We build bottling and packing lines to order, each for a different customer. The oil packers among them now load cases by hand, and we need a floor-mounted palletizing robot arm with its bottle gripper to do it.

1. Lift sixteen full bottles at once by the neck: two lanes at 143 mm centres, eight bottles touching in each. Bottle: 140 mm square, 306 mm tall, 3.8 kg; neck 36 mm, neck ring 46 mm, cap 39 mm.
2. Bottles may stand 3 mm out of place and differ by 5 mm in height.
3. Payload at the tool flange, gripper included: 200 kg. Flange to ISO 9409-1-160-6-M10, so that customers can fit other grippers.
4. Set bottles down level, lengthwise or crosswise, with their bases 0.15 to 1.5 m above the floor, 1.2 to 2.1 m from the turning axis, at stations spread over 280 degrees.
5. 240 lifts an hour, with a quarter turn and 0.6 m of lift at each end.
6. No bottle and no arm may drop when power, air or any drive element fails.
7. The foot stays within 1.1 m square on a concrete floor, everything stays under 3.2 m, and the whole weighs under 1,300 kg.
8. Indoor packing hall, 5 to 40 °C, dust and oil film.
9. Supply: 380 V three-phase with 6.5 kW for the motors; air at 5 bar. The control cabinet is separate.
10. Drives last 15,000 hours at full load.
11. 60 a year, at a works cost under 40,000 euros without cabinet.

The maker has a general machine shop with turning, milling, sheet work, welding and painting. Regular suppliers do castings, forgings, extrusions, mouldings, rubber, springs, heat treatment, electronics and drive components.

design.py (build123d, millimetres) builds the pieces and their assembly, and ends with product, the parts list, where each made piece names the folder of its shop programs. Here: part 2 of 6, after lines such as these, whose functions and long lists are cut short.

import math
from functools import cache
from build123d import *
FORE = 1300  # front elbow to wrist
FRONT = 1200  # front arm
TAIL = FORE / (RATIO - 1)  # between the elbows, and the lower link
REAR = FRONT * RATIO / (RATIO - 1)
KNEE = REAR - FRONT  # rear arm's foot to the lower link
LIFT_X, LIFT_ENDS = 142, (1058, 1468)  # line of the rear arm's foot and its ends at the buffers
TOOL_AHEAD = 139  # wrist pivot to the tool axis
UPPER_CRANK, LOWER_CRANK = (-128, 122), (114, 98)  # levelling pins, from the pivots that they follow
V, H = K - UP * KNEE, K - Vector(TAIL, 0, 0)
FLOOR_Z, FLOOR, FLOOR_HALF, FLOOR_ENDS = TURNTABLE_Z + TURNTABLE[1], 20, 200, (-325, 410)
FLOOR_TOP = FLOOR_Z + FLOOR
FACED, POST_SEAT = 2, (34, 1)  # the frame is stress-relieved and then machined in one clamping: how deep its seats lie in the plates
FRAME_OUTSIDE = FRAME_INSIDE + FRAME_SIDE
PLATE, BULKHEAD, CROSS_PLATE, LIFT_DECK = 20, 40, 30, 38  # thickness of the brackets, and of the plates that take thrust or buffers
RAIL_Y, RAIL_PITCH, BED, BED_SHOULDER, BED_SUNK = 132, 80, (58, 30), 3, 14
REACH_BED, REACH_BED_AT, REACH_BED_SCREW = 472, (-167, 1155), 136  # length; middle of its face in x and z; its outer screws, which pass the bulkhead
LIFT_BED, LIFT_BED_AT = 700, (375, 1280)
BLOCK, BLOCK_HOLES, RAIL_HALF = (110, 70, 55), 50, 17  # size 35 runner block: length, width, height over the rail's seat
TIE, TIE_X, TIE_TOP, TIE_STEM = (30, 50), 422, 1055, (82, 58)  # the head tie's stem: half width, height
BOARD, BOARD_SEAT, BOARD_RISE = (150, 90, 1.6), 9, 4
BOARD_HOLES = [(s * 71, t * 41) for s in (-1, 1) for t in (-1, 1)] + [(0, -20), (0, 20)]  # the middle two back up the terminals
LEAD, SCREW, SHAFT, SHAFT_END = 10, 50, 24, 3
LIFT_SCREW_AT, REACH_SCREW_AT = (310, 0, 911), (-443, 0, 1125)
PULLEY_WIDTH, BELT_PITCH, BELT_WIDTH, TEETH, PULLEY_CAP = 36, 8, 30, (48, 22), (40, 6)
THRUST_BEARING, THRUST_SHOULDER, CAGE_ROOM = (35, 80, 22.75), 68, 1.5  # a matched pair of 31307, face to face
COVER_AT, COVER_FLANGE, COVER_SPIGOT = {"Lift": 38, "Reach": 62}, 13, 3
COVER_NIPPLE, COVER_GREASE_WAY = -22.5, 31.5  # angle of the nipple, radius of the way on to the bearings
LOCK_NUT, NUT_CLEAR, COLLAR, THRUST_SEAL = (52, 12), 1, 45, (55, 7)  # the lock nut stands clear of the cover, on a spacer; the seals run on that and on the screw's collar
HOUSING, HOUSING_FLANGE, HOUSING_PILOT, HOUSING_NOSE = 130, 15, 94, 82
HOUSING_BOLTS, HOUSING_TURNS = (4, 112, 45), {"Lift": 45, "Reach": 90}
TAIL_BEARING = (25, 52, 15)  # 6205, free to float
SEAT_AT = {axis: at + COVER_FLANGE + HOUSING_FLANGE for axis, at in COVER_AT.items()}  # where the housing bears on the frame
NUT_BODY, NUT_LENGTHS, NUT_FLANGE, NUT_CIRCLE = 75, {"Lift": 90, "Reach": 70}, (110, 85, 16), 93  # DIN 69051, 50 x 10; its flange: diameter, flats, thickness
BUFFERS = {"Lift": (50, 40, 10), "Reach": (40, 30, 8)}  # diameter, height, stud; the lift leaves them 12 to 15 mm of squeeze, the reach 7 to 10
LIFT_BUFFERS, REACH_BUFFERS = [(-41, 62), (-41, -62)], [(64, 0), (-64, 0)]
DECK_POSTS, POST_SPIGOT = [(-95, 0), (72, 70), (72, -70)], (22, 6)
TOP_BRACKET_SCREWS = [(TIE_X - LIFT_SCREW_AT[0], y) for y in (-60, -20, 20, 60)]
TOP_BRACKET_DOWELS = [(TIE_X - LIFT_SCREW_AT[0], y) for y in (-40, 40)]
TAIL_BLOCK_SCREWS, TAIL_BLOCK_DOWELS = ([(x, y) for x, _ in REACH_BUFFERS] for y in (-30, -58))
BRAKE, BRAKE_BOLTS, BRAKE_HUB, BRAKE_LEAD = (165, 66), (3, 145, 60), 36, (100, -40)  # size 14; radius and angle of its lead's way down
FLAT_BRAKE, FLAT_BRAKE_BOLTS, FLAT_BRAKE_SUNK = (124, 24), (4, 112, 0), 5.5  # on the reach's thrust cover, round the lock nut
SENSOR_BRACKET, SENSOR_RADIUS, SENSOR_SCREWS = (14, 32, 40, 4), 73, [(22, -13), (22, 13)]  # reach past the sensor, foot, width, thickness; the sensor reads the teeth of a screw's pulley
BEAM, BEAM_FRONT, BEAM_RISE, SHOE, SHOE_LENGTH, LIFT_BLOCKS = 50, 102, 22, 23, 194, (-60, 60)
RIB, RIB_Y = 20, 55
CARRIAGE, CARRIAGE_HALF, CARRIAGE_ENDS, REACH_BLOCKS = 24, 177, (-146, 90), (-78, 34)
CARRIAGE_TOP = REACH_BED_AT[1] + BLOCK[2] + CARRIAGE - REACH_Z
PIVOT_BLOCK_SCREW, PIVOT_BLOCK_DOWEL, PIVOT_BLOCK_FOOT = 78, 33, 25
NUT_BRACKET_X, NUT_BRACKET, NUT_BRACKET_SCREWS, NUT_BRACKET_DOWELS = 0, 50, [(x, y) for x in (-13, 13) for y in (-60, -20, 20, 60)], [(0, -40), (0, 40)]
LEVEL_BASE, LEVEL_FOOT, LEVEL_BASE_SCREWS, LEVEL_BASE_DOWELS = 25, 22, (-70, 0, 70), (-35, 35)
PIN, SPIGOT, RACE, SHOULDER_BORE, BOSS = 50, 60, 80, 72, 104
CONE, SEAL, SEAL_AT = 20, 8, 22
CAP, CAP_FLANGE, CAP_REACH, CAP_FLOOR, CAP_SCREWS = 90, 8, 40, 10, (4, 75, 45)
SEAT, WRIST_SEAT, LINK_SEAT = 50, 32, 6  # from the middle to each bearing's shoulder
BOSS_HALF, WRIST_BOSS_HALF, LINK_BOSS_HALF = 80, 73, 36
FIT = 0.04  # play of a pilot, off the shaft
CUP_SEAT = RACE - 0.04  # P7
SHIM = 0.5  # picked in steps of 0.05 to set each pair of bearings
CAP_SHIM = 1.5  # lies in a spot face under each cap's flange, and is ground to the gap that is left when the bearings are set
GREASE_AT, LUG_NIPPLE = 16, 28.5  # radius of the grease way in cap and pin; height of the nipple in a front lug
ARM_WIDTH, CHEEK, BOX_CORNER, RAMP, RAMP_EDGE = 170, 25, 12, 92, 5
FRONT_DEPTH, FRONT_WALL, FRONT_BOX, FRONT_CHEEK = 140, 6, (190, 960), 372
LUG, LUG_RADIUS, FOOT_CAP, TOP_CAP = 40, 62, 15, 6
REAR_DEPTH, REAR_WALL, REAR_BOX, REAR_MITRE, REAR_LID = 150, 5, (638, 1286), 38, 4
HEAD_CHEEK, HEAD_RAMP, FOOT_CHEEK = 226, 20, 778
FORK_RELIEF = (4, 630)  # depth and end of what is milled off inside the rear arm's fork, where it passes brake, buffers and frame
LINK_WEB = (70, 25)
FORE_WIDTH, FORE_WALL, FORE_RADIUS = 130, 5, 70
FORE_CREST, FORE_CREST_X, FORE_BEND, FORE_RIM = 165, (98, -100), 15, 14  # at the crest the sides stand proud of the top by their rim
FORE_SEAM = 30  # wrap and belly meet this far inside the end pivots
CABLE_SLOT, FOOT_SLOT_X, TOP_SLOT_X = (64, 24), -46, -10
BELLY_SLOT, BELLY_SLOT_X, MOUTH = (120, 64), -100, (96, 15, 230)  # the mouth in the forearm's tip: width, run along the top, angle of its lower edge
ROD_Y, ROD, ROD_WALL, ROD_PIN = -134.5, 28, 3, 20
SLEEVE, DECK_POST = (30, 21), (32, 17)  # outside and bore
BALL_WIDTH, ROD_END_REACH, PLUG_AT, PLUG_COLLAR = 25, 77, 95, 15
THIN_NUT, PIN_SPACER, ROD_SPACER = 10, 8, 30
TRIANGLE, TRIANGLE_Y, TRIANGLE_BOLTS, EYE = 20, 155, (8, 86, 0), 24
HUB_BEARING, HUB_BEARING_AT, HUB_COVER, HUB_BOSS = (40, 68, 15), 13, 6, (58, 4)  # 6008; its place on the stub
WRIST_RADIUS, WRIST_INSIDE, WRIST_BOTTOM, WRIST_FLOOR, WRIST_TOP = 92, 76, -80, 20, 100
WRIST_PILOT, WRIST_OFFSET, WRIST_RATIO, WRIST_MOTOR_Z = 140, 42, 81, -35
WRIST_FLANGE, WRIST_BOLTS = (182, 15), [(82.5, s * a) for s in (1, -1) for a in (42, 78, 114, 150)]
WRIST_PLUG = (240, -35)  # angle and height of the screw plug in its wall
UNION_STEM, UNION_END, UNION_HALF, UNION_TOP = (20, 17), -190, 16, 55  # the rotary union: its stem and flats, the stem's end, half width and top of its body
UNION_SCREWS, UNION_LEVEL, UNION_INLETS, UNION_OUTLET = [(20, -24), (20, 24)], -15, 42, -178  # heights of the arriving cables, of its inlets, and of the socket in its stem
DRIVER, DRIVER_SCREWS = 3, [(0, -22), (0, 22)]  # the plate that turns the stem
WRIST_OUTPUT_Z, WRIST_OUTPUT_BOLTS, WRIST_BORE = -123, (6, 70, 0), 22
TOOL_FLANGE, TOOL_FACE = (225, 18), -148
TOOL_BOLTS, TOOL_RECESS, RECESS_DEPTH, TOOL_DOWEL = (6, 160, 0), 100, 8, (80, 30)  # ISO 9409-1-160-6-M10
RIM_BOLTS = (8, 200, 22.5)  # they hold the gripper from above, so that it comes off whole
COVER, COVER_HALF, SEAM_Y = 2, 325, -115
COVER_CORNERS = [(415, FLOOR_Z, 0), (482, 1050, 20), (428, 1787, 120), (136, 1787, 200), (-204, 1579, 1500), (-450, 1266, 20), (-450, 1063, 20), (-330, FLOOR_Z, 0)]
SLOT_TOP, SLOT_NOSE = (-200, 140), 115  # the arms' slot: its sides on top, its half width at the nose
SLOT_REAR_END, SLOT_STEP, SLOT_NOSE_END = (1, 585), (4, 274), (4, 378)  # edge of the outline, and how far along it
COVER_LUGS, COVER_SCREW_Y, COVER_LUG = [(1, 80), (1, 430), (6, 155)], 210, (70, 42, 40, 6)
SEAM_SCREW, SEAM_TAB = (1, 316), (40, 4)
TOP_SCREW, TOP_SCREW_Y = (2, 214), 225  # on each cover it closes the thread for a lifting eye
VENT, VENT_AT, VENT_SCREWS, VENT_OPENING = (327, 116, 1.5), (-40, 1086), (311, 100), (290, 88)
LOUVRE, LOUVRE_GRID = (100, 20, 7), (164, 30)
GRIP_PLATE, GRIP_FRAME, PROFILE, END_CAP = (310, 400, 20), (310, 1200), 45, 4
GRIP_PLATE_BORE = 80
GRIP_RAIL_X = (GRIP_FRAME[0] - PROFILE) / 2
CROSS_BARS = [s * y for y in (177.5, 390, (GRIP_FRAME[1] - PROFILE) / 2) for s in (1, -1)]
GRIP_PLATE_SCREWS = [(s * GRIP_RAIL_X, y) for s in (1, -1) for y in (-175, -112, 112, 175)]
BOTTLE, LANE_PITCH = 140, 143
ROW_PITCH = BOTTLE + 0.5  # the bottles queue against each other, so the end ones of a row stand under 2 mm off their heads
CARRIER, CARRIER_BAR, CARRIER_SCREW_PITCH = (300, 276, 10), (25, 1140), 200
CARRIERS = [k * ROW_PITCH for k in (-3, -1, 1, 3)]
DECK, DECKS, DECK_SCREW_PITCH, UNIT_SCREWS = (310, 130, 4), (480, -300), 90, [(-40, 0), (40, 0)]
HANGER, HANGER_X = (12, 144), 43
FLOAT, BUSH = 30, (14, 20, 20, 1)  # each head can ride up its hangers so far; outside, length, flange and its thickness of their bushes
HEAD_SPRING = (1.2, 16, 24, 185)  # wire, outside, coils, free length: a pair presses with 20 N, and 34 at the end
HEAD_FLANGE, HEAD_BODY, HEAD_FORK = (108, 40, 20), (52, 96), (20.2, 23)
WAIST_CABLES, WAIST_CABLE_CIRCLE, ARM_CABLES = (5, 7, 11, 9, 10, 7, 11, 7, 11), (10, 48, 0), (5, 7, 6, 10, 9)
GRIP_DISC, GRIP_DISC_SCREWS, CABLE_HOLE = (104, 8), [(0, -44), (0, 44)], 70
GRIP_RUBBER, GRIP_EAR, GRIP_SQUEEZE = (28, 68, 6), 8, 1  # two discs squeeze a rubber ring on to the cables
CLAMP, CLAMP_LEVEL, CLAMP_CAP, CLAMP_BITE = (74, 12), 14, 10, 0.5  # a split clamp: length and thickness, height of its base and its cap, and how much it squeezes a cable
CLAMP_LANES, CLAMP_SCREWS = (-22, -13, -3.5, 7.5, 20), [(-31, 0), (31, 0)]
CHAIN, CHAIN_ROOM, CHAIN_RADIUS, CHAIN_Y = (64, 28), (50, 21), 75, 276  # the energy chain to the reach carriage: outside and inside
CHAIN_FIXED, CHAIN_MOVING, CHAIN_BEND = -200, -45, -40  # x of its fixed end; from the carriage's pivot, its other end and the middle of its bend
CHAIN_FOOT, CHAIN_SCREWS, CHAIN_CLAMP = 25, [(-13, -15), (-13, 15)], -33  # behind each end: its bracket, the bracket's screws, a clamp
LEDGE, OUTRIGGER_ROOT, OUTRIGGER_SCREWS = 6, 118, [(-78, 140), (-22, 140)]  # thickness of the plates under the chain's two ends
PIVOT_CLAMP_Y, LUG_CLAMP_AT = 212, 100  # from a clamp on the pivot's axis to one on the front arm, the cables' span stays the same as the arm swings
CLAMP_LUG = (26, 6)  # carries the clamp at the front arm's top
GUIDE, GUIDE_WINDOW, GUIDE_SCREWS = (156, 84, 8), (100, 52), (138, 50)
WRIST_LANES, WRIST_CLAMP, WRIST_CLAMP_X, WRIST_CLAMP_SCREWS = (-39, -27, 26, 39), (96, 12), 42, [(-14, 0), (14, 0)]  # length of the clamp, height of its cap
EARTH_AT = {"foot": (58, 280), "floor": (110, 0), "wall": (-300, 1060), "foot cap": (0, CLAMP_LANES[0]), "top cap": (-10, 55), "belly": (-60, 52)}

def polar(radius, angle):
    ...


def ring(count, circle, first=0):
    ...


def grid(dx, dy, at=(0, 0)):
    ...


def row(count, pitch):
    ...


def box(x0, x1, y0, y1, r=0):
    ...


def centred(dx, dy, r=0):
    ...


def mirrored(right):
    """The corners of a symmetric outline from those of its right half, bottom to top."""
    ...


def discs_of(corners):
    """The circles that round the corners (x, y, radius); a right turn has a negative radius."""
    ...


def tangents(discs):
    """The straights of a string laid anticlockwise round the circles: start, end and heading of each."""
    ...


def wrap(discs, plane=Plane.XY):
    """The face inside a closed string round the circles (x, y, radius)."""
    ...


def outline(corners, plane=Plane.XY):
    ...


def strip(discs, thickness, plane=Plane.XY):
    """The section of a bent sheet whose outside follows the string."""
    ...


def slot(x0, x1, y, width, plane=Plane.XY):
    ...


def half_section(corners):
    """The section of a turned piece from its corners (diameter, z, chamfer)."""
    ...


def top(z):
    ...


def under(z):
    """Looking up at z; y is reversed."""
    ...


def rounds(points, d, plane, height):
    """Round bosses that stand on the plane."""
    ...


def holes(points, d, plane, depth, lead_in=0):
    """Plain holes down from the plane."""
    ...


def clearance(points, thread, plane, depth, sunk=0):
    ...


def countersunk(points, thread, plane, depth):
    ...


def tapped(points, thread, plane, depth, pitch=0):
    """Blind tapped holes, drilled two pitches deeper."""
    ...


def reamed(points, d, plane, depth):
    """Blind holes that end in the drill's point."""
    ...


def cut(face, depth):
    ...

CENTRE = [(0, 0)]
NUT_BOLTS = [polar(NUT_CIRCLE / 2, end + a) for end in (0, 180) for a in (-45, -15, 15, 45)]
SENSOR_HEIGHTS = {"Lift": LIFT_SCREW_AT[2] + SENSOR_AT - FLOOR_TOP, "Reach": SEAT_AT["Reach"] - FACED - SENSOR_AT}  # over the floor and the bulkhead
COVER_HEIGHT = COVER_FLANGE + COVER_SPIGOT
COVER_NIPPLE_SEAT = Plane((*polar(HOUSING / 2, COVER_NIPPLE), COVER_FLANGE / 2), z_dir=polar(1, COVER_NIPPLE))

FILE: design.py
@cache
def make_thrust_cover():
    """Grease goes in at its rim, through both bearings, and out past the housing's seal, whose lip looks outward."""
    (seat, width), spigot, relief = THRUST_SEAL, THRUST_BEARING[1] - FIT, COVER_HEIGHT - CAGE_ROOM
    with BuildPart() as cover:
        revolve(half_section([(seat, 0, 0.5), (HOUSING, 0, 1), (HOUSING, COVER_FLANGE, 1), (spigot, COVER_FLANGE), (spigot, COVER_HEIGHT, 0.5), (THRUST_SHOULDER, COVER_HEIGHT), (THRUST_SHOULDER, relief),
                              (COLLAR + 2, relief), (COLLAR + 2, width), (seat, width)]), Axis.Z)
        holes(ring(*HOUSING_BOLTS), 8, top(COVER_FLANGE), COVER_FLANGE)
        holes(ring(*FLAT_BRAKE_BOLTS), 5, top(COVER_FLANGE), COVER_FLANGE)
        holes(CENTRE, 6, COVER_NIPPLE_SEAT, 8)
        reamed(CENTRE, 5, COVER_NIPPLE_SEAT, HOUSING / 2 - COVER_GREASE_WAY)
        reamed([polar(COVER_GREASE_WAY, COVER_NIPPLE)], 4, top(relief), relief - COVER_FLANGE / 2)
    return cover.part


@cache
def make_thrust_spacer():
    return sleeve(COLLAR, THRUST_BEARING[0] + FIT, NUT_CLEAR + COVER_HEIGHT)


@cache
def make_pulley_cap():
    """It keeps a pulley on a shaft that points down."""
    d, thickness = PULLEY_CAP
    with BuildPart() as cap:
        revolve(half_section([(0, -thickness), (d, -thickness, 0.5), (d, 0), (SHAFT - 0.2, 0), (SHAFT - 0.2, SHAFT_END, 0.5), (0, SHAFT_END)]), Axis.Z)
        countersunk(CENTRE, 8, under(-thickness), thickness + SHAFT_END)
    return cap.part


def sensor_path(axis):
    beyond, foot, _, thickness = SENSOR_BRACKET
    return discs_of([(foot, 0, 0), (0, 0, 2 * thickness), (0, -SENSOR_HEIGHTS[axis] - beyond, 0)])


def sensor_bracket(axis):
    _, _, width, thickness = SENSOR_BRACKET
    with BuildPart() as bracket:
        extrude(strip(sensor_path(axis), thickness), width / 2, both=True)
        clearance(SENSOR_SCREWS, 5, Plane.XZ.offset(thickness), thickness)
        holes([(-SENSOR_HEIGHTS[axis], 0)], 12, Plane.YZ.offset(thickness), thickness)
    return bracket.part


@cache
def make_sensor_bracket():
    return sensor_bracket("Lift")


@cache
def make_long_sensor_bracket():
    return sensor_bracket("Reach")


@cache
def make_lift_deck():
    count, circle, first = HOUSING_BOLTS
    with BuildPart() as deck:
        extrude(wrap([(*DECK_POSTS[0], 20), (*LIFT_BUFFERS[1], 27), (*DECK_POSTS[2], 20), (*DECK_POSTS[1], 20), (*LIFT_BUFFERS[0], 27)]), LIFT_DECK)
        holes(CENTRE, HOUSING_PILOT, under(0), LIFT_DECK, 1)
        clearance(ring(count, circle, first + HOUSING_TURNS["Lift"]), 8, top(LIFT_DECK), LIFT_DECK)
        clearance(DECK_POSTS, 16, top(LIFT_DECK), LIFT_DECK)
        holes(DECK_POSTS, POST_SPIGOT[0], under(0), POST_SPIGOT[1] + 0.5)
        holes(LIFT_BUFFERS, BUFFERS["Lift"][2], top(LIFT_DECK), LIFT_DECK)
    return deck.part


def sleeve(d, bore, length):
    with BuildPart() as tube:
        revolve(half_section([(bore, 0), (d, 0, 0.5), (d, length, 0.5), (bore, length)]), Axis.Z)
    return tube.part


@cache
def make_deck_post():
    """Its spigots locate the deck on the floor."""
    (d, bore), spigot, end, length = DECK_POST, POST_SPIGOT[0] - FIT, POST_SPIGOT[1], LIFT_SCREW_AT[2] + SEAT_AT["Lift"] - FLOOR_TOP + POST_SEAT[1]
    with BuildPart() as post:
        revolve(half_section([(bore, -end), (spigot, -end, 0.5), (spigot, 0), (d, 0, 0.5), (d, length, 0.5), (spigot, length), (spigot, length + end, 0.5), (bore, length + end)]), Axis.Z)
    return post.part


@cache
def make_top_bracket():
    """It finds its place on the screw with the nut run up to it, and is then drilled and reamed for its dowels; so is the tail block."""
    back, half = TIE_X + TIE[0] / 2 - LIFT_SCREW_AT[0], TIE_STEM[0]
    with BuildPart() as bracket:
        extrude(outline([(-half, -half, 74), (back, -half, 4), (back, half, 4), (-half, half, 74)]), PLATE)
        holes(CENTRE, TAIL_BEARING[1], under(0), PLATE, 1)
        clearance(TOP_BRACKET_SCREWS, 10, top(PLATE), PLATE)
        holes(TOP_BRACKET_DOWELS + ring(*BRAKE_BOLTS), 8, top(PLATE), PLATE)
        holes(NUT_BOLTS, 18, top(PLATE), PLATE)  # the nut's screw heads enter them when the buffers give
        holes([polar(*BRAKE_LEAD)], 12, top(PLATE), PLATE, 1)
    return bracket.part


@cache
def make_tail_block():
    with BuildPart() as block:
        extrude(outline(mirrored([(80, -72, 6), (80, -12, 10), (35, 40, 20)])), PLATE)
        holes(CENTRE, TAIL_BEARING[1], under(0), PLATE, 1)
        clearance(TAIL_BLOCK_SCREWS, 10, top(PLATE), PLATE, 11)
        holes(TAIL_BLOCK_DOWELS, 8, top(PLATE), PLATE)
    return block.part


SHOE_X = LIFT_BED_AT[0] - BLOCK[2] - SHOE - LIFT_X
LIFT_NUT_X = LIFT_SCREW_AT[0] - LIFT_X
SHOE_SCREWS = [p for z in LIFT_BLOCKS for p in grid(BLOCK_HOLES, BLOCK_HOLES, (0, z))]
CARRIAGE_SCREWS = [p for x in REACH_BLOCKS for s in (1, -1) for p in grid(BLOCK_HOLES, BLOCK_HOLES, (x, s * RAIL_Y))]
PIVOT_BLOCK_SCREWS, PIVOT_BLOCK_DOWELS = (grid(2 * x, ARM_WIDTH + CHEEK) for x in (PIVOT_BLOCK_SCREW, PIVOT_BLOCK_DOWEL))
BRACKET_SCREWS, BRACKET_DOWELS = ([(NUT_BRACKET_X + x, y) for x, y in spots] for spots in (NUT_BRACKET_SCREWS, NUT_BRACKET_DOWELS))
LEVEL_SCREWS, LEVEL_DOWELS = ([(x, ROD_Y) for x in spots] for spots in (LEVEL_BASE_SCREWS, LEVEL_BASE_DOWELS))
LEVEL_BASE_Y = ROD_Y - BALL_WIDTH / 2 - PIN_SPACER
NUT_DROP = REACH_BED_AT[1] + BLOCK[2] - REACH_SCREW_AT[2]


@cache
def make_lift_beam():
    wing, back = RAIL_Y + BLOCK[1] / 2, LIFT_NUT_X + 62
    with BuildPart() as beam:
        extrude(outline([(BEAM_FRONT, -wing), (SHOE_X, -wing), (SHOE_X, -86, 11), (back, -86, 40), (back, 86, 40), (SHOE_X, 86, 11), (SHOE_X, wing), (BEAM_FRONT, wing)]), BEAM)
        holes([(LIFT_NUT_X, 0)], NUT_BODY, top(BEAM), BEAM, 1)
        tapped([(LIFT_NUT_X + x, y) for x, y in NUT_BOLTS], 10, top(BEAM), 22)
    return beam.part


@cache
def make_lift_rib():
    low, high = BEAM_RISE - BEAM / 2, BEAM_RISE + BEAM / 2
    with BuildPart() as rib:
        extrude(wrap([(0, 0, 66), (BEAM_FRONT, low, 0), (BEAM_FRONT, high, 0), (150, high, 0), (150, high + 10, 0)]), RIB)
        holes(CENTRE, BOSS + 0.3, top(RIB), RIB)
    return rib.part


@cache
def make_lift_shoe():
    with BuildPart() as shoe:
        extrude(outline(centred(BLOCK[1], SHOE_LENGTH, 4)), SHOE)
        clearance(SHOE_SCREWS, 8, under(0), SHOE, 9)
    return shoe.part


@cache
def make_reach_plate():
    face = top(CARRIAGE)
    with BuildPart() as plate:
        extrude(outline(box(*CARRIAGE_ENDS, -CARRIAGE_HALF, CARRIAGE_HALF, 4)), CARRIAGE)
        clearance(CARRIAGE_SCREWS, 8, face, CARRIAGE, 9)
        clearance(BRACKET_SCREWS, 10, face, CARRIAGE, 11)
        holes(PIVOT_BLOCK_SCREWS + LEVEL_SCREWS + LEVEL_DOWELS + BRACKET_DOWELS, 12, face, CARRIAGE)
        holes(PIVOT_BLOCK_DOWELS, 10, face, CARRIAGE)
        tapped(OUTRIGGER_SCREWS, 6, face, 12)
    return plate.part


def cap_seat(at, face, thickness):
    """The spot face, the bore and the four tapped holes that take a pivot cap."""
    seat = face.offset(-CAP_SHIM)
    holes([at], CAP + 2, face, CAP_SHIM)
    holes([at], SPIGOT, seat, thickness - CAP_SHIM, 1)
    tapped([(at[0] + x, at[1] + y) for x, y in ring(*CAP_SCREWS)], 5, seat, 12.5 if thickness == CHEEK else thickness - CAP_SHIM)


@cache
def make_pivot_block():
    half, ledge, neck = CARRIAGE_ENDS[1], CARRIAGE_TOP + PIVOT_BLOCK_FOOT, PIVOT_BLOCK_SCREW - 10
    sole = Plane.XZ.offset(-CARRIAGE_TOP)
    with BuildPart() as block:
        extrude(wrap([(-half, CARRIAGE_TOP, 0), (half, CARRIAGE_TOP, 0), (half, ledge, 0), (neck, ledge + 11, -11), (0, 0, 56), (-neck, ledge + 11, -11), (-half, ledge, 0)]), CHEEK)
        cap_seat((0, 0), top(CHEEK), CHEEK)
        clearance([(s * PIVOT_BLOCK_SCREW, CHEEK / 2) for s in (1, -1)], 12, sole, PIVOT_BLOCK_FOOT)
        reamed([(s * PIVOT_BLOCK_DOWEL, CHEEK / 2) for s in (1, -1)], 10, sole, 17)
    return block.part


@cache
def make_nut_bracket():
    sole = Plane((0, NUT_DROP, NUT_BRACKET / 2), x_dir=(0, 0, 1), z_dir=(0, 1, 0))
    with BuildPart() as bracket:
        extrude(outline(mirrored([(45, -60, 10), (85, -22, 10), (85, NUT_DROP)])), NUT_BRACKET)
        holes(CENTRE, NUT_BODY, top(NUT_BRACKET), NUT_BRACKET, 1)
        tapped([(y, x) for x, y in NUT_BOLTS], 10, top(NUT_BRACKET), 22)
        tapped(NUT_BRACKET_SCREWS, 10, sole, 20)
        reamed(NUT_BRACKET_DOWELS, 12, sole, 20)
    return bracket.part


@cache
def make_levelling_base():
    foot = CARRIAGE_TOP + LEVEL_FOOT
    with BuildPart() as base:
        extrude(wrap([(-60, foot, 0), (85, foot, 0), (*LOWER_CRANK, EYE), (-60, foot + 10, 0)]), LEVEL_BASE)
        holes([LOWER_CRANK], ROD_PIN, top(LEVEL_BASE), LEVEL_BASE)
    return base.part


@cache
def make_levelling_foot():
    with BuildPart() as foot:
        extrude(outline(box(-CARRIAGE_ENDS[1], CARRIAGE_ENDS[1], LEVEL_BASE_Y - LEVEL_BASE - 6, ROD_Y + 15, 4)), LEVEL_FOOT)
        clearance(LEVEL_SCREWS, 12, top(LEVEL_FOOT), LEVEL_FOOT)
        holes(LEVEL_DOWELS, 12, top(LEVEL_FOOT), LEVEL_FOOT)
    return foot.part


# ---------------------------------------------------------------- pivots

def boss(half, seat):
    """A tube with a bearing seat in each end; bored after welding."""
    with BuildPart() as tube:
        revolve(half_section([(CUP_SEAT, -half, 1), (BOSS, -half, 1), (BOSS, half, 1), (CUP_SEAT, half, 1), (CUP_SEAT, seat), (SHOULDER_BORE, seat), (SHOULDER_BORE, -seat), (CUP_SEAT, -seat)]), Axis.Z)
    return tube.part


@cache
def make_pivot_boss():
    return boss(BOSS_HALF, SEAT)


@cache
def make_wrist_boss():
    return boss(WRIST_BOSS_HALF, WRIST_SEAT)


@cache
def make_link_boss():
    with BuildPart() as tube:
        add(boss(LINK_BOSS_HALF, LINK_SEAT))
        holes(CENTRE, 6, Plane((-BOSS / 2, 0, 0), z_dir=(-1, 0, 0)), BOSS / 2)  # for a grease nipple
    return tube.part


def pin_half(seat):
    return seat + CONE + CAP_REACH - CAP_FLOOR - SHIM


def pin(seat):
    """The cones slide on it; with its two shims it sets their preload when both caps are drawn home."""
    half = pin_half(seat)
    with BuildPart() as shaft:
        revolve(half_section([(0, -half), (PIN - FIT, -half, 1), (PIN - FIT, half, 1), (0, half)]), Axis.Z)
        for end in (top(half), under(-half)):
            tapped(CENTRE, 12, end, 28)
        reamed([(GREASE_AT, 0)], 6, top(half), half - seat + 8)  # grease runs from the cap to the room between the bearings
        holes([(0, seat - 5)], 4, Plane.YZ.offset(PIN / 2), PIN / 2 - GREASE_AT)
    return shaft.part


@cache
def make_pivot_pin():
    return pin(SEAT)


@cache
def make_wrist_pin():
    return pin(WRIST_SEAT)


CAP_SPIGOT = [(13.5, -CAP_FLOOR), (PIN, -CAP_FLOOR), (PIN, -CAP_REACH, 0.5), (SPIGOT - FIT, -CAP_REACH, 1), (SPIGOT - FIT, 0), (CAP, 0, 0.5), (CAP, CAP_FLANGE, 0.5)]
CAP_SCREW_SEAT = CAP_FLANGE - 12


@cache
def make_pivot_cap():
    with BuildPart() as cap:
        revolve(half_section([*CAP_SPIGOT, (20, CAP_FLANGE), (20, CAP_SCREW_SEAT), (13.5, CAP_SCREW_SEAT)]), Axis.Z)
        countersunk(ring(*CAP_SCREWS), 5, top(CAP_FLANGE), CAP_FLANGE)
    return cap.part


@cache
def make_greasing_cap():
    with BuildPart() as cap:
        add(make_pivot_cap())
        holes([(GREASE_AT, 0)], 6, top(CAP_FLANGE), CAP_FLANGE + CAP_FLOOR)
    return cap.part


@cache
def make_cap_shim():
    with BuildPart() as shim:
        rounds(CENTRE, CAP, Plane.XY, CAP_SHIM)
        holes(CENTRE, SPIGOT + 0.5, top(CAP_SHIM), CAP_SHIM)
        clearance(ring(*CAP_SCREWS), 5, top(CAP_SHIM), CAP_SHIM)
    return shim.part


STUB_END = HUB_BEARING_AT + 2 * HUB_BEARING[2]


@cache
def make_elbow_stub():
    bore = HUB_BEARING[0]
    with BuildPart() as stub:
        revolve(half_section([*CAP_SPIGOT, (47, CAP_FLANGE), (47, HUB_BEARING_AT), (bore, HUB_BEARING_AT), (bore, STUB_END - 0.5, 1), (13.5, STUB_END - 0.5, 0.5)]), Axis.Z)
        countersunk(ring(*CAP_SCREWS), 5, top(CAP_FLANGE), CAP_FLANGE)
    return stub.part


@cache
def make_foot_spacer():
    length = SEAT - LINK_SEAT - CONE - SHIM
    with BuildPart() as spacer:
        revolve(half_section([(PIN + 0.2, 0, 0.5), (SPIGOT - FIT, 0, 1), (SPIGOT - FIT, length, 1), (PIN + 0.2, length, 0.5)]), Axis.Z)
    return spacer.part


# ---------------------------------------------------------------- arms

def cheek(depth, length, ramp, pivots):
    """A fork plate: round about its first pivot, running along +y, its far end ramped."""
    with BuildPart() as plate:
        extrude(wrap([(0, 0, depth / 2), (depth / 2, length, 0), (-depth / 2, length, 0)]), CHEEK)
        extrude(outline([(length - ramp, CHEEK), (length, RAMP_EDGE), (length, CHEEK)], Plane.YZ), depth, both=True, mode=Mode.SUBTRACT)
        for y in pivots:
            cap_seat((0, y), top(CHEEK), CHEEK)
    return plate.part


@cache
def make_front_cheek():
    return cheek(FRONT_DEPTH, FRONT_CHEEK, RAMP, [0])


@cache
def make_rear_head_cheek():
    return cheek(REAR_DEPTH, HEAD_CHEEK, HEAD_RAMP, [0])


@cache
def make_rear_foot_cheek():
    with BuildPart() as plate:
        add(cheek(REAR_DEPTH, FOOT_CHEEK, RAMP, [0, KNEE]))
        cut(wrap([(0, KNEE + 115, 35), (0, KNEE + 250, 35)], top(CHEEK)), CHEEK)
        cut(outline(box(-REAR_DEPTH, REAR_DEPTH, -REAR_DEPTH, FORK_RELIEF[1]), top(FORK_RELIEF[0])), FORK_RELIEF[0])
    return plate.part


def arm_box(depth, thickness, start, end):
    with BuildPart() as tube:
        extrude(outline(centred(depth, ARM_WIDTH, BOX_CORNER), top(start)), end - start)
        cut(outline(centred(depth - 2 * thickness, ARM_WIDTH - 2 * thickness, BOX_CORNER - thickness), top(end)), end - start)
    return tube.part


@cache
def make_front_box():
    return arm_box(FRONT_DEPTH, FRONT_WALL, *FRONT_BOX)


REAR_BOX_END = Plane(Pos(0, 0, REAR_BOX[1]) * Rot(0, -REAR_MITRE, 0))


@cache
def make_rear_box():
    with BuildPart() as tube:
        add(arm_box(REAR_DEPTH, REAR_WALL, REAR_BOX[0], REAR))
        split(bisect_by=REAR_BOX_END, keep=Keep.BOTTOM)
    return tube.part


def box_cap(depth, thickness, cables=0, earth=None, inset=2):
    """Closes a box section, a little inside its edge for the weld."""
    face = top(thickness)
    with BuildPart() as cap:
        extrude(outline(centred(depth - 2 * inset, ARM_WIDTH - 2 * inset, BOX_CORNER - inset)), thickness)
        if cables:
            w, h = CABLE_SLOT
            cut(outline(box(cables - h / 2, cables + h / 2, -w / 2, w / 2, 10), face), thickness)
            holes([EARTH_AT[earth]], 6, face, thickness)
        else:
            holes(CENTRE, 6, face, thickness)  # vent
    return cap.part


@cache
def make_front_foot_cap():
    return box_cap(FRONT_DEPTH, FOOT_CAP, FOOT_SLOT_X, "foot cap")


@cache
def make_front_top_cap():
    return box_cap(FRONT_DEPTH, TOP_CAP, TOP_SLOT_X, "top cap")


@cache
def make_rear_foot_cap():
    """It sits inside the box, to pass the brake."""
    return box_cap(REAR_DEPTH, REAR_LID, inset=REAR_WALL + 0.1)


@cache
def make_rear_top_cap():
    return box_cap(round(REAR_DEPTH / math.cos(math.radians(REAR_MITRE))), REAR_LID)


LUG_FLAT = LUG_RADIUS - 1  # seats the grease nipple


@cache
def make_front_lug():
    root = FRONT_BOX[0] - FOOT_CAP
    with BuildPart() as lug:
        extrude(wrap([(0, 0, LUG_RADIUS), (LUG_RADIUS, root, 0), (-LUG_RADIUS, root, 0)]), LUG)
        cut(outline(box(-LUG_RADIUS, LUG_RADIUS, -2 * LUG_RADIUS, -LUG_FLAT), top(LUG)), LUG)
        holes(CENTRE, SHOULDER_BORE, top(LUG), LUG)
        holes(CENTRE, CUP_SEAT, top(LUG), BOSS_HALF - SEAT, 1)
        holes([(0, LUG_NIPPLE)], 6, Plane.XZ.offset(LUG_FLAT), LUG_FLAT)
    return lug.part


LUG_NOTCH_X = FOOT_SLOT_X + CLAMP_LEVEL


@cache
def make_notched_lug():
    """The far lug: the cables enter the arm through a clamp in its front edge."""
    half, floor = CLAMP[0] / 2 + 7, Plane((-LUG_NOTCH_X, LUG_CLAMP_AT, LUG - CLAMP[1] / 2), x_dir=(0, 1, 0), z_dir=(1, 0, 0))
    with BuildPart() as lug:
        add(make_front_lug())
        cut(outline(box(-LUG_NOTCH_X, 2 * LUG_RADIUS, LUG_CLAMP_AT - half, LUG_CLAMP_AT + half, 6), top(LUG)), LUG)
        tapped(CLAMP_SCREWS, 5, floor, 9)
    return lug.part


@cache
def make_link_web():
    with BuildPart() as web:
        extrude(outline(box(0, TAIL, -LINK_WEB[0] / 2, LINK_WEB[0] / 2)), LINK_WEB[1])
        holes([(0, 0), (TAIL, 0)], BOSS, top(LINK_WEB[1]), LINK_WEB[1])
    return web.part


FORE_DISCS = [(TAIL, 0, FORE_RADIUS), *((x, FORE_CREST - FORE_BEND, FORE_BEND) for x in FORE_CREST_X), (-FORE, 0, FORE_RADIUS)]
FORE_WRAP_PATH = [(TAIL - FORE_SEAM, -FORE_RADIUS, 0), *((x, z - FORE_RIM * (z > 0), r) for x, z, r in FORE_DISCS), (FORE_SEAM - FORE, -FORE_RADIUS, 0)]
FORE_INSIDE = FORE_WIDTH - 2 * FORE_WALL


@cache
def make_forearm_side():
    with BuildPart() as plate:
        extrude(wrap(FORE_DISCS), FORE_WALL)
        holes([(-FORE, 0), (0, 0), (TAIL, 0)], BOSS + 0.3, top(FORE_WALL), FORE_WALL)
    return plate.part


@cache
def make_forearm_wrap():
    (width, run, angle), slope = MOUTH, math.degrees(tangents(FORE_WRAP_PATH)[-2][2]) - 180
    mouth = outline([(0, 0), (run, 0), (run, 2 * FORE_RADIUS), (-2 * FORE_RADIUS, FORE_RADIUS), polar(2 * FORE_RADIUS, angle)], Plane(Pos(-FORE, 0) * Rot(0, 0, slope)))
    with BuildPart() as sheet:
        extrude(strip(FORE_WRAP_PATH, FORE_WALL), FORE_INSIDE / 2, both=True)
        extrude(mouth, width / 2, both=True, mode=Mode.SUBTRACT)  # the wrist's cables roll off the boss here, clear of every edge
    return sheet.part


@cache
def make_forearm_belly():
    face = top(FORE_WALL)
    with BuildPart() as sheet:
        extrude(outline(box(FORE_SEAM - FORE, TAIL - FORE_SEAM, -FORE_INSIDE / 2, FORE_INSIDE / 2)), FORE_WALL)
        cut(outline(centred(*BELLY_SLOT, 10), Plane(Pos(BELLY_SLOT_X, 0, FORE_WALL))), FORE_WALL)  # cable way
        holes(grid(*GUIDE_SCREWS, (BELLY_SLOT_X, 0)), 5, face, FORE_WALL)
        holes([EARTH_AT["belly"]], 6, face, FORE_WALL)
    return sheet.part


# ---------------------------------------------------------------- levelling linkage

@cache
def make_triangle():
    face = top(TRIANGLE)
    with BuildPart() as plate:
        extrude(wrap([(0, 0, 56), (*LOWER_CRANK, EYE), (*UPPER_CRANK, EYE)]), TRIANGLE)
        cut(outline([(-38, 54, 5), (36, 54, 5), (66, 84, 5), (-74, 98, 5)], face), TRIANGLE)
        holes(CENTRE, HUB_BEARING[1], face, TRIANGLE, 1)
        holes([LOWER_CRANK, UPPER_CRANK], ROD_PIN, face, TRIANGLE)
        clearance(ring(*TRIANGLE_BOLTS), 8, face, TRIANGLE)
    return plate.part


CHEEK_FACE = ARM_WIDTH / 2 + CHEEK
HUB_FACE = TRIANGLE_Y - CHEEK_FACE


@cache
def make_triangle_hub():
    race, back = HUB_BEARING[1], HUB_BEARING_AT - 3
    with BuildPart() as hub:
        revolve(half_section([(61, back, 0.5), (BOSS, back, 1), (BOSS, HUB_FACE, 1), (race, HUB_FACE, 0.5), (race, HUB_BEARING_AT), (61, HUB_BEARING_AT)]), Axis.Z)
        tapped(ring(*TRIANGLE_BOLTS), 8, top(HUB_FACE), 22)
    return hub.part


@cache
def make_hub_cover():
    pilot, face = HUB_BEARING[1] - FIT, HUB_FACE + TRIANGLE
    rim, crown = face + HUB_COVER, face + HUB_COVER + HUB_BOSS[1]
    with BuildPart() as cover:
        revolve(half_section([(26, face - 6), (61, face - 6), (61, STUB_END + 0.5), (pilot, STUB_END + 0.5, 0.5), (pilot, face), (108, face, 0.5), (108, rim, 1), (HUB_BOSS[0], rim), (HUB_BOSS[0], crown, 1), (26, crown, 1)]), Axis.Z)
        clearance(ring(*TRIANGLE_BOLTS), 8, top(rim), HUB_COVER)
    return cover.part


@cache
def make_stub_washer():
    with BuildPart() as washer:
        rounds(CENTRE, 47, Plane.XY, 6)
        clearance(CENTRE, 12, top(6), 6)
    return washer.part


def rod_tube(centres):
    with BuildPart() as tube:
        rounds(CENTRE, ROD, top(PLUG_AT + PLUG_COLLAR), centres - 2 * (PLUG_AT + PLUG_COLLAR))
        holes(CENTRE, ROD - 2 * ROD_WALL, top(centres), centres)
    return tube.part


@cache
def make_lower_rod():
    return rod_tube(FRONT)


@cache
def make_upper_rod():
    return rod_tube(FORE)


PLUG_STUD = 45  # M20 x 1.5


@cache
def make_rod_plug():
    """One of each rod's two has a left-hand thread, so that a bar in its cross hole trims the tool's level."""
    spigot = ROD - 2 * ROD_WALL - 0.2
    with BuildPart() as plug:
        revolve(half_section([(0, -PLUG_STUD), (ROD_PIN, -PLUG_STUD, 1.2), (ROD_PIN, -4), (17.6, -4), (17.6, 0), (ROD, 0, 1), (ROD, PLUG_COLLAR), (spigot, PLUG_COLLAR), (spigot, PLUG_COLLAR + 25, 1), (0, PLUG_COLLAR + 25)]), Axis.Z)
        holes([(0, PLUG_COLLAR / 2)], 6, Plane.XZ.offset(ROD / 2), ROD)
    return plug.part


ROD_PIN_THREAD = 18  # M20 x 1.5
ROD_PIN_HEAD, ROD_PIN_FLATS = (29, 3.5), 24


def rod_pin(grip):
    """Its head is thin, to pass the rear arm; a spanner holds its flats while the nut is tightened."""
    (head, height), length = ROD_PIN_HEAD, grip + THIN_NUT + 3
    with BuildPart() as bolt:
        revolve(half_section([(0, -height), (head, -height, 0.5), (head, 0), (ROD_PIN - FIT, 0), (ROD_PIN - FIT, length, 1.2), (0, length)]), Axis.Z)
        extrude(outline(centred(2 * head, ROD_PIN_FLATS)), length, both=True, mode=Mode.INTERSECT)
    return bolt.part


@cache
def make_triangle_pin():
    return rod_pin(BALL_WIDTH + PIN_SPACER + TRIANGLE)


@cache
def make_base_pin():
    return rod_pin(BALL_WIDTH + PIN_SPACER + LEVEL_BASE)


TIE_ROD = 2 * WRIST_RADIUS + ROD_SPACER + BALL_WIDTH + 2 * (THIN_NUT + 3)


@cache
def make_wrist_tie_rod():
    with BuildPart() as rod:
        revolve(half_section([(0, 0), (ROD_PIN - FIT, 0, 1.2), (ROD_PIN - FIT, TIE_ROD, 1.2), (0, TIE_ROD)]), Axis.Z)
    return rod.part


@cache
def make_rod_spacer():
    return sleeve(*SLEEVE, ROD_SPACER)


@cache
def make_pin_spacer():
    return sleeve(*SLEEVE, PIN_SPACER)


@cache
def make_wrist_cross_tube():
    """It is faced to length for the casting that it goes in."""
    return sleeve(*SLEEVE, 2 * WRIST_INSIDE)


# ---------------------------------------------------------------- wrist

WRIST_EYE = (TOOL_AHEAD + UPPER_CRANK[0], UPPER_CRANK[1])
WRIST_DISCS = [(-WRIST_RADIUS - 10, WRIST_BOTTOM + 4, 4), (78, WRIST_BOTTOM + 4, 4), (TOOL_AHEAD, 0, 52), (66, WRIST_TOP - 10, 10), (WRIST_EYE[0] + 40, WRIST_TOP + 10, -10),
               (*WRIST_EYE, 26), (WRIST_EYE[0] - 40, WRIST_TOP + 10, -10), (-WRIST_RADIUS - 10, WRIST_TOP - 4, 4)]
WRIST_WINDOW = mirrored([(34, WRIST_BOTTOM + WRIST_FLOOR + 8, 10), (36, -20, 40), (68, WRIST_TOP - 10, 40), (68, 2 * WRIST_TOP, 0)])
WRIST_LOBE = 33  # half width of the way for the gearhead's motor flange
WRIST_PLUG_SEAT = Plane((*polar(WRIST_RADIUS, WRIST_PLUG[0]), WRIST_PLUG[1]), z_dir=polar(1, WRIST_PLUG[0]))

def wrist_plan(half, plane):
    return wrap([(0, 0, half), (2 * TOOL_AHEAD, -half, 0), (2 * TOOL_AHEAD, half, 0)], plane)


def wrist_room():
    floor = WRIST_BOTTOM + WRIST_FLOOR
    room = extrude(wrist_plan(WRIST_INSIDE, top(floor)), 3 * WRIST_TOP, mode=Mode.PRIVATE).solid()
    add(room.fillet(4, room.edges().group_by(Axis.Z)[0]), mode=Mode.SUBTRACT)
    cut(outline(box(77, 2 * TOOL_AHEAD, -WRIST_INSIDE, WRIST_INSIDE), top(floor + WRIST_FLOOR)), 3 * WRIST_FLOOR)  # clears the forearm's tip
    cut(outline(WRIST_WINDOW, Plane.YZ), WRIST_RADIUS)


@cache
def make_wrist_housing():
    floor = WRIST_BOTTOM + WRIST_FLOOR
    with BuildPart() as housing:
        extrude(wrap(WRIST_DISCS, Plane.XZ), WRIST_RADIUS, both=True)
        extrude(wrist_plan(WRIST_RADIUS, top(WRIST_BOTTOM)), 3 * WRIST_TOP, mode=Mode.INTERSECT)
        wrist_room()
        holes(CENTRE, WRIST_PILOT, top(floor), WRIST_FLOOR)
        cut(outline(box(-74, 0, -WRIST_LOBE, WRIST_LOBE, 11), top(floor + WRIST_FLOOR)), 2 * WRIST_FLOOR)
        tapped([polar(*p) for p in WRIST_BOLTS], 8, under(WRIST_BOTTOM), WRIST_FLOOR + 2)
        holes(CENTRE, 10, WRIST_PLUG_SEAT, WRIST_FLOOR)
        for s in (1, -1):
            cap_seat((TOOL_AHEAD, 0), Plane((0, s * WRIST_RADIUS, 0), x_dir=(1, 0, 0), z_dir=(0, s, 0)), WRIST_RADIUS - WRIST_INSIDE)
        holes([WRIST_EYE], ROD_PIN, Plane.XZ.offset(WRIST_RADIUS), 2 * WRIST_RADIUS)
    return housing.part


@cache
def make_tool_flange():
    d, rim = TOOL_FLANGE
    seat = WRIST_OUTPUT_Z - TOOL_FACE
    with BuildPart() as flange:
        revolve(half_section([(WRIST_BORE, RECESS_DEPTH), (TOOL_RECESS, RECESS_DEPTH), (TOOL_RECESS, 0, 1), (d, 0, 1), (d, rim, 3), (130, rim), (130, seat + 3, 1), (100, seat + 3, 0.5), (100, seat), (WRIST_BORE, seat)]), Axis.Z)
        clearance(ring(*WRIST_OUTPUT_BOLTS), 8, under(RECESS_DEPTH), seat, 9)
        tapped(DRIVER_SCREWS, 5, under(RECESS_DEPTH), 11)
        holes(ring(*TOOL_BOLTS), 10, top(rim), rim)
        holes([polar(*TOOL_DOWEL)], 10, top(rim), rim)
        clearance(ring(*RIM_BOLTS), 10, top(rim), rim)
    return flange.part


@cache
def make_union_driver():
    """It turns the union's stem by its flats, and leaves it free lengthwise."""
    (d, flats), (near, far) = UNION_STEM, DRIVER_SCREWS
    with BuildPart() as plate:
        extrude(wrap([(*near, 7), (0, 0, 17), (*far, 7), (0, 0, 17)]), DRIVER)
        cut(outline(centred(d + 2, flats + 0.2, 2), top(DRIVER)), DRIVER)
        clearance(DRIVER_SCREWS, 5, top(DRIVER), DRIVER)
    return plate.part


# ---------------------------------------------------------------- covers

COVER_PATH = discs_of(COVER_CORNERS)


def on_cover(edge, along):
    """A point on the covers' outline, and the way out from it."""
    start, end = (Vector(*c[:2]) for c in COVER_CORNERS[edge:edge + 2])
    way = (end - start).normalized()
    return start + way * along, Vector(way.Y, -way.X)


def arm_slot(start, end, y):
    """What the slot takes between two places on the outline; its ends are square to the sheet."""
    (a, out_a), (b, out_b) = on_cover(*start), on_cover(*end)
    corners = [a - out_a * 10, a + out_a * 300, Vector(a.X + 300, 2200), Vector(b.X - 300, 2200), b + out_b * 300, b - out_b * 10]
    return outline([(p.X, p.Y) for p in corners], top(y))


def cover_band(y0, y1, s):
    """The sheet round a cover's edge; z is the robot's -y."""
    with BuildPart() as band:
        extrude(strip(COVER_PATH, COVER, top(-y1)), y1 - y0)
        cut(arm_slot(SLOT_REAR_END, SLOT_STEP, -SLOT_TOP[0]), SLOT_TOP[1] - SLOT_TOP[0])
        cut(arm_slot(SLOT_REAR_END, SLOT_NOSE_END, SLOT_NOSE), 2 * SLOT_NOSE)
        for place, y in (*((lug, s * COVER_SCREW_Y) for lug in COVER_LUGS), (SEAM_SCREW, SEAM_Y), (TOP_SCREW, s * TOP_SCREW_Y)):
            at, out = on_cover(*place)
            holes(CENTRE, 7, Plane((at.X, at.Y, -y), z_dir=out), COVER)
    return band.part


@cache
def make_near_band():
    return cover_band(COVER - COVER_HALF, SEAM_Y - 1, -1)


@cache
def make_far_band():
    return cover_band(SEAM_Y + 1, COVER_HALF - COVER, 1)


@cache
def make_seam_tab():
    size, thickness = SEAM_TAB
    with BuildPart() as tab:
        extrude(outline(centred(size, size, 4)), thickness)
        holes(CENTRE, 6, top(thickness), thickness)
    return tab.part


@cache
def make_cover_side():
    (x, z), (w, h) = VENT_AT, VENT_OPENING
    with BuildPart() as sheet:
        extrude(wrap(COVER_PATH), COVER)
        cut(outline(box(x - w / 2, x + w / 2, z - h / 2, z + h / 2, 8), top(COVER)), COVER)
        clearance(grid(*VENT_SCREWS, VENT_AT), 4, top(COVER), COVER)
    return sheet.part


BELLY = COVER_HALF - COVER - FLOOR_HALF - 1


@cache
def make_cover_belly():
    with BuildPart() as sheet:
        extrude(outline(box(COVER_CORNERS[-1][0] + 2, COVER_CORNERS[0][0] - 2, 0, BELLY)), COVER)
    return sheet.part


LOUVRES = [(x, y) for x in row(2, LOUVRE_GRID[0]) for y in row(3, LOUVRE_GRID[1])]


@cache
def louvre_hood():
    length, width, height = LOUVRE
    with BuildPart() as hood:
        extrude(outline([(-width / 2, 0), (width / 2, 0), (-width / 2, height)], Plane.YZ), length / 2, both=True)
        extrude(outline(mirrored([(length / 2, 0), (length / 2 - height, height)]), Plane.XZ), width, both=True, mode=Mode.INTERSECT)
    return hood.part


@cache
def make_louvre_plate():
    hood = louvre_hood()
    with BuildPart() as plate:
        extrude(outline(centred(*VENT[:2])), VENT[2])
        for z, mode in ((VENT[2], Mode.ADD), (0, Mode.SUBTRACT)):
            with Locations(*((x, y, z) for x, y in LOUVRES)):
                add(hood, mode=mode)
        clearance(grid(*VENT_SCREWS), 4, top(VENT[2]), VENT[2])
    return plate.part


@cache
def make_junction_board():
    with BuildPart() as board:
        extrude(outline(centred(*BOARD[:2])), BOARD[2])
        holes(BOARD_HOLES, 3.2, top(BOARD[2]), BOARD[2])
    return board.part


def cable_holes(thickness, play):
    for at, cable in zip(ring(*WAIST_CABLE_CIRCLE), WAIST_CABLES):
        holes([at], cable + play, top(thickness), thickness)


@cache
def make_cable_grip():
    d, thickness = GRIP_DISC
    with BuildPart() as disc:
        rounds(CENTRE, d, Plane.XY, thickness)
        cable_holes(thickness, 1)
        clearance(GRIP_DISC_SCREWS, 5, top(thickness), thickness)
    return disc.part


@cache
def make_grip_rubber():
    """The discs' screws pass through its ears, and keep it from turning."""
    bore, d, thickness = GRIP_RUBBER
    with BuildPart() as rubber:
        extrude(wrap([disc for ear in GRIP_DISC_SCREWS for disc in ((*ear, GRIP_EAR), (0, 0, d / 2))]), thickness)
        holes(CENTRE, bore, top(thickness), thickness)
        cable_holes(thickness, -CLAMP_BITE)
        clearance(GRIP_DISC_SCREWS, 5, top(thickness), thickness)
    return rubber.part


def clamp_half(length, height, lanes, cables, screws):
    """The base (height below 0) or the cap of a split clamp, whose halves meet at y = 0."""
    thickness = CLAMP[1]
    with BuildPart() as half:
        extrude(outline(box(-length / 2, length / 2, *sorted((0, height)))), thickness / 2, both=True)
        for x, cable in zip(lanes, cables):
            holes([(x, 0)], cable - CLAMP_BITE, top(thickness / 2), thickness)
        clearance(screws, 5, Plane.XZ.offset(max(0, -height)), abs(height))
    return half.part


@cache
def make_cable_clamp():
    return clamp_half(CLAMP[0], -CLAMP_LEVEL, CLAMP_LANES, ARM_CABLES, CLAMP_SCREWS)


@cache
def make_clamp_cap():
    return clamp_half(CLAMP[0], CLAMP_CAP, CLAMP_LANES, ARM_CABLES, CLAMP_SCREWS)


@cache
def make_wrist_clamp():
    return clamp_half(WRIST_CLAMP[0], WRIST_MOTOR_Z - UNION_LEVEL, WRIST_LANES, ARM_CABLES[1:], WRIST_CLAMP_SCREWS)


@cache
def make_wrist_clamp_cap():
    return clamp_half(*WRIST_CLAMP, WRIST_LANES, ARM_CABLES[1:], WRIST_CLAMP_SCREWS)


TOP_CLAMP_AT = CLAMP_LUG[0] - CLAMP[1] / 2 - 2  # over the front arm's top cap


@cache
def make_clamp_lug():
    height, thickness = CLAMP_LUG
    with BuildPart() as lug:
        extrude(outline(box(-CLAMP[0] / 2 - 2, CLAMP[0] / 2 + 2, -TOP_CLAMP_AT, height - TOP_CLAMP_AT)), thickness)
        holes(CLAMP_SCREWS, 5, top(thickness), thickness)
    return lug.part


@cache
def make_cable_guide():
    """Its window is smaller than the belly's slot, and keeps the cables off the steel."""
    thickness = GUIDE[2]
    with BuildPart() as guide:
        extrude(outline(centred(*GUIDE[:2], 8)), thickness)
        cut(outline(centred(*GUIDE_WINDOW, 6), top(thickness)), thickness)
        clearance(grid(*GUIDE_SCREWS), 5, top(thickness), thickness)
    return guide.part


CHAIN_EDGE, CHAIN_TAIL = CHAIN_Y + CLAMP[0] / 2 + 2, CHAIN_CLAMP - 10  # how far the plates under its ends reach outward and backward
OVER = CARRIAGE_TOP + LEDGE + CLAMP_LEVEL  # of the cables on the reach carriage


def chain_screws(end):
    return [(end + x, CHAIN_Y + y) for x, y in CHAIN_SCREWS] + [(end + CHAIN_CLAMP, CHAIN_Y + y) for y, _ in CLAMP_SCREWS]


@cache
def make_cable_ledge():
    """The energy chain's lower run lies on it."""
    back, front = CHAIN_FIXED + CHAIN_TAIL, round(H.X) + CHAIN_BEND + 15
    with BuildPart() as ledge:
        extrude(outline([(back, FRAME_OUTSIDE), (front, FRAME_OUTSIDE), (front, CHAIN_EDGE, 4), (back, CHAIN_EDGE, 4)]), LEDGE)
        holes(chain_screws(CHAIN_FIXED), 5, top(LEDGE), LEDGE)
    return ledge.part


OUTRIGGER_PATH = discs_of([(CHAIN_MOVING + CHAIN_TAIL, CARRIAGE_TOP, 0), (CLAMP_LEVEL + LEDGE, CARRIAGE_TOP, 2 * LEDGE), (CLAMP_LEVEL + LEDGE, CLAMP[0] / 2 + 2, 0)])


@cache
def make_cable_outrigger():
    """Its tongue carries the chain's moving end, and its upright the clamp on the pivot's axis."""
    near, far, face = PIVOT_CLAMP_Y - 20, PIVOT_CLAMP_Y + 15, top(CARRIAGE_TOP + LEDGE)
    back, tongue, front = CHAIN_MOVING + CHAIN_TAIL, CHAIN_MOVING + 2, 3 * CLAMP_LEVEL
    with BuildPart() as plate:
        extrude(strip(OUTRIGGER_PATH, LEDGE, Plane.XZ.offset(-CHAIN_EDGE)), CHAIN_EDGE - OUTRIGGER_ROOT)
        extrude(outline([(back, OUTRIGGER_ROOT), (-8, OUTRIGGER_ROOT), (-8, near, 6), (front, near), (front, far), (tongue, far, 6), (tongue, CHAIN_EDGE), (back, CHAIN_EDGE)]), -2 * CARRIAGE_TOP, both=True, mode=Mode.INTERSECT)
        clearance(OUTRIGGER_SCREWS, 6, face, LEDGE)
        holes(chain_screws(CHAIN_MOVING), 5, face, LEDGE)
        holes([(PIVOT_CLAMP_Y, z) for z, _ in CLAMP_SCREWS], 5, Plane.YZ.offset(CLAMP_LEVEL + LEDGE), LEDGE)
    return plate.part


# ---------------------------------------------------------------- gripper

SLOT_SIDE = [(PROFILE / 2 - 1.5, PROFILE / 2), (5, PROFILE / 2), (5, 18), (10, 18), (10, 15.5), (5, 10)]  # 45 x 45 profile, slot 10
PROFILE_CORNERS = [(x * c - y * s, x * s + y * c) for c, s in ((1, 0), (0, 1), (-1, 0), (0, -1)) for x, y in mirrored(SLOT_SIDE)]
PROFILE_CORE = 6.8
CROSS_BAR = GRIP_FRAME[0] - 2 * PROFILE
CARRIER_SCREWS = grid(2 * GRIP_RAIL_X, CARRIER_SCREW_PITCH)
HEADS = grid(LANE_PITCH, ROW_PITCH)
HANGERS = [(x + s * HANGER_X, y) for x, y in HEADS for s in (1, -1)]


def profile(length):
    with BuildPart() as bar:
        extrude(outline(PROFILE_CORNERS), length / 2, both=True)
        holes(CENTRE, PROFILE_CORE, top(length / 2), length)
    return bar.part


@cache
def make_gripper_rail():
    with BuildPart() as rail:
        add(profile(GRIP_FRAME[1]))
        clearance([(0, y) for y in CROSS_BARS], 8, Plane.YZ.offset(PROFILE / 2), PROFILE, PROFILE / 2 - SLOT_SIDE[-1][1])
    return rail.part


@cache
def make_cross_bar():
    with BuildPart() as bar:
        add(profile(CROSS_BAR))
        for end in (top(CROSS_BAR / 2), under(-CROSS_BAR / 2)):
            holes(CENTRE, 8, end, 22)
    return bar.part


@cache
def make_gripper_plate():
    thickness = GRIP_PLATE[2]
    with BuildPart() as plate:
        extrude(outline(centred(*GRIP_PLATE[:2], 4)), thickness)
        holes(CENTRE, TOOL_RECESS, top(thickness), RECESS_DEPTH, 1)
        holes(CENTRE, GRIP_PLATE_BORE, top(thickness), thickness)
        holes(ring(*RIM_BOLTS), 10, top(thickness), thickness)
        clearance(GRIP_PLATE_SCREWS, 8, top(thickness), thickness)
        holes([polar(*TOOL_DOWEL)], 10, top(thickness), thickness)
    return plate.part


@cache
def make_pilot_ring():
    with BuildPart() as pilot:
        revolve(half_section([(88, 0, 0.5), (TOOL_RECESS - FIT, 0, 1), (TOOL_RECESS - FIT, 15.5, 1), (88, 15.5, 0.5)]), Axis.Z)
    return pilot.part


@cache
def make_carrier_bar():
    size, length = CARRIER_BAR
    with BuildPart() as bar:
        extrude(outline(centred(size, length)), size)
        clearance([(0, y + dy) for y in CARRIERS for dy in row(2, CARRIER_SCREW_PITCH)], 8, top(size), size)
    return bar.part


@cache
def make_carrier_plate():
    thickness = CARRIER[2]
    with BuildPart() as plate:
        extrude(outline(centred(*CARRIER[:2], 6)), thickness)
        for s in (1, -1):
            cut(outline(box(s * 35, s * 110, -45, 45, 15), top(thickness)), thickness)
        clearance(CARRIER_SCREWS, 8, top(thickness), thickness)
        clearance(HANGERS, 6, top(thickness), thickness)
        clearance(CENTRE, 10, top(thickness), thickness)
    return plate.part


@cache
def make_deck_plate():
    thickness = DECK[2]
    with BuildPart() as plate:
        extrude(outline(centred(*DECK[:2], 4)), thickness)
        clearance(grid(2 * GRIP_RAIL_X, DECK_SCREW_PITCH), 8, top(thickness), thickness)
        clearance(UNIT_SCREWS, 5, top(thickness), thickness)
        cut(slot(-30, 30, -42, 24, top(thickness)), thickness)  # for the air lines
    return plate.part


HANGER_STUD, WASHER = 15, (8.4, 16, 1.6)  # M8


@cache
def make_hanger_rod():
    d, length = HANGER[0], HANGER[1] + HEAD_FLANGE[2]
    with BuildPart() as rod:
        revolve(half_section([(0, -HANGER_STUD), (8, -HANGER_STUD, 1), (8, -2.5), (6.2, -2.5), (6.2, 0), (d, 0), (d, length), (0, length)]), Axis.Z)
        tapped(CENTRE, 6, top(length), 13)
    return rod.part


@cache
def make_head_spring():
    """The lift goes on 10 mm after the cups have met the caps, so that each head finds the height of its own bottle."""
    wire, outside, _, _ = HEAD_SPRING
    return make_ring(outside - 2 * wire, outside, HANGER[1] - BUSH[3])


def head_outline(plane):
    (span, _, flange), (body, height), (gap, roof) = HEAD_FLANGE, HEAD_BODY, HEAD_FORK
    return outline(mirrored([(gap / 2, -roof, 8.5), (gap / 2, -height, 1), (body / 2, -height, 2), (body / 2, -flange, 8.5), (span / 2, -flange, 1), (span / 2, 0, 1)]), plane)
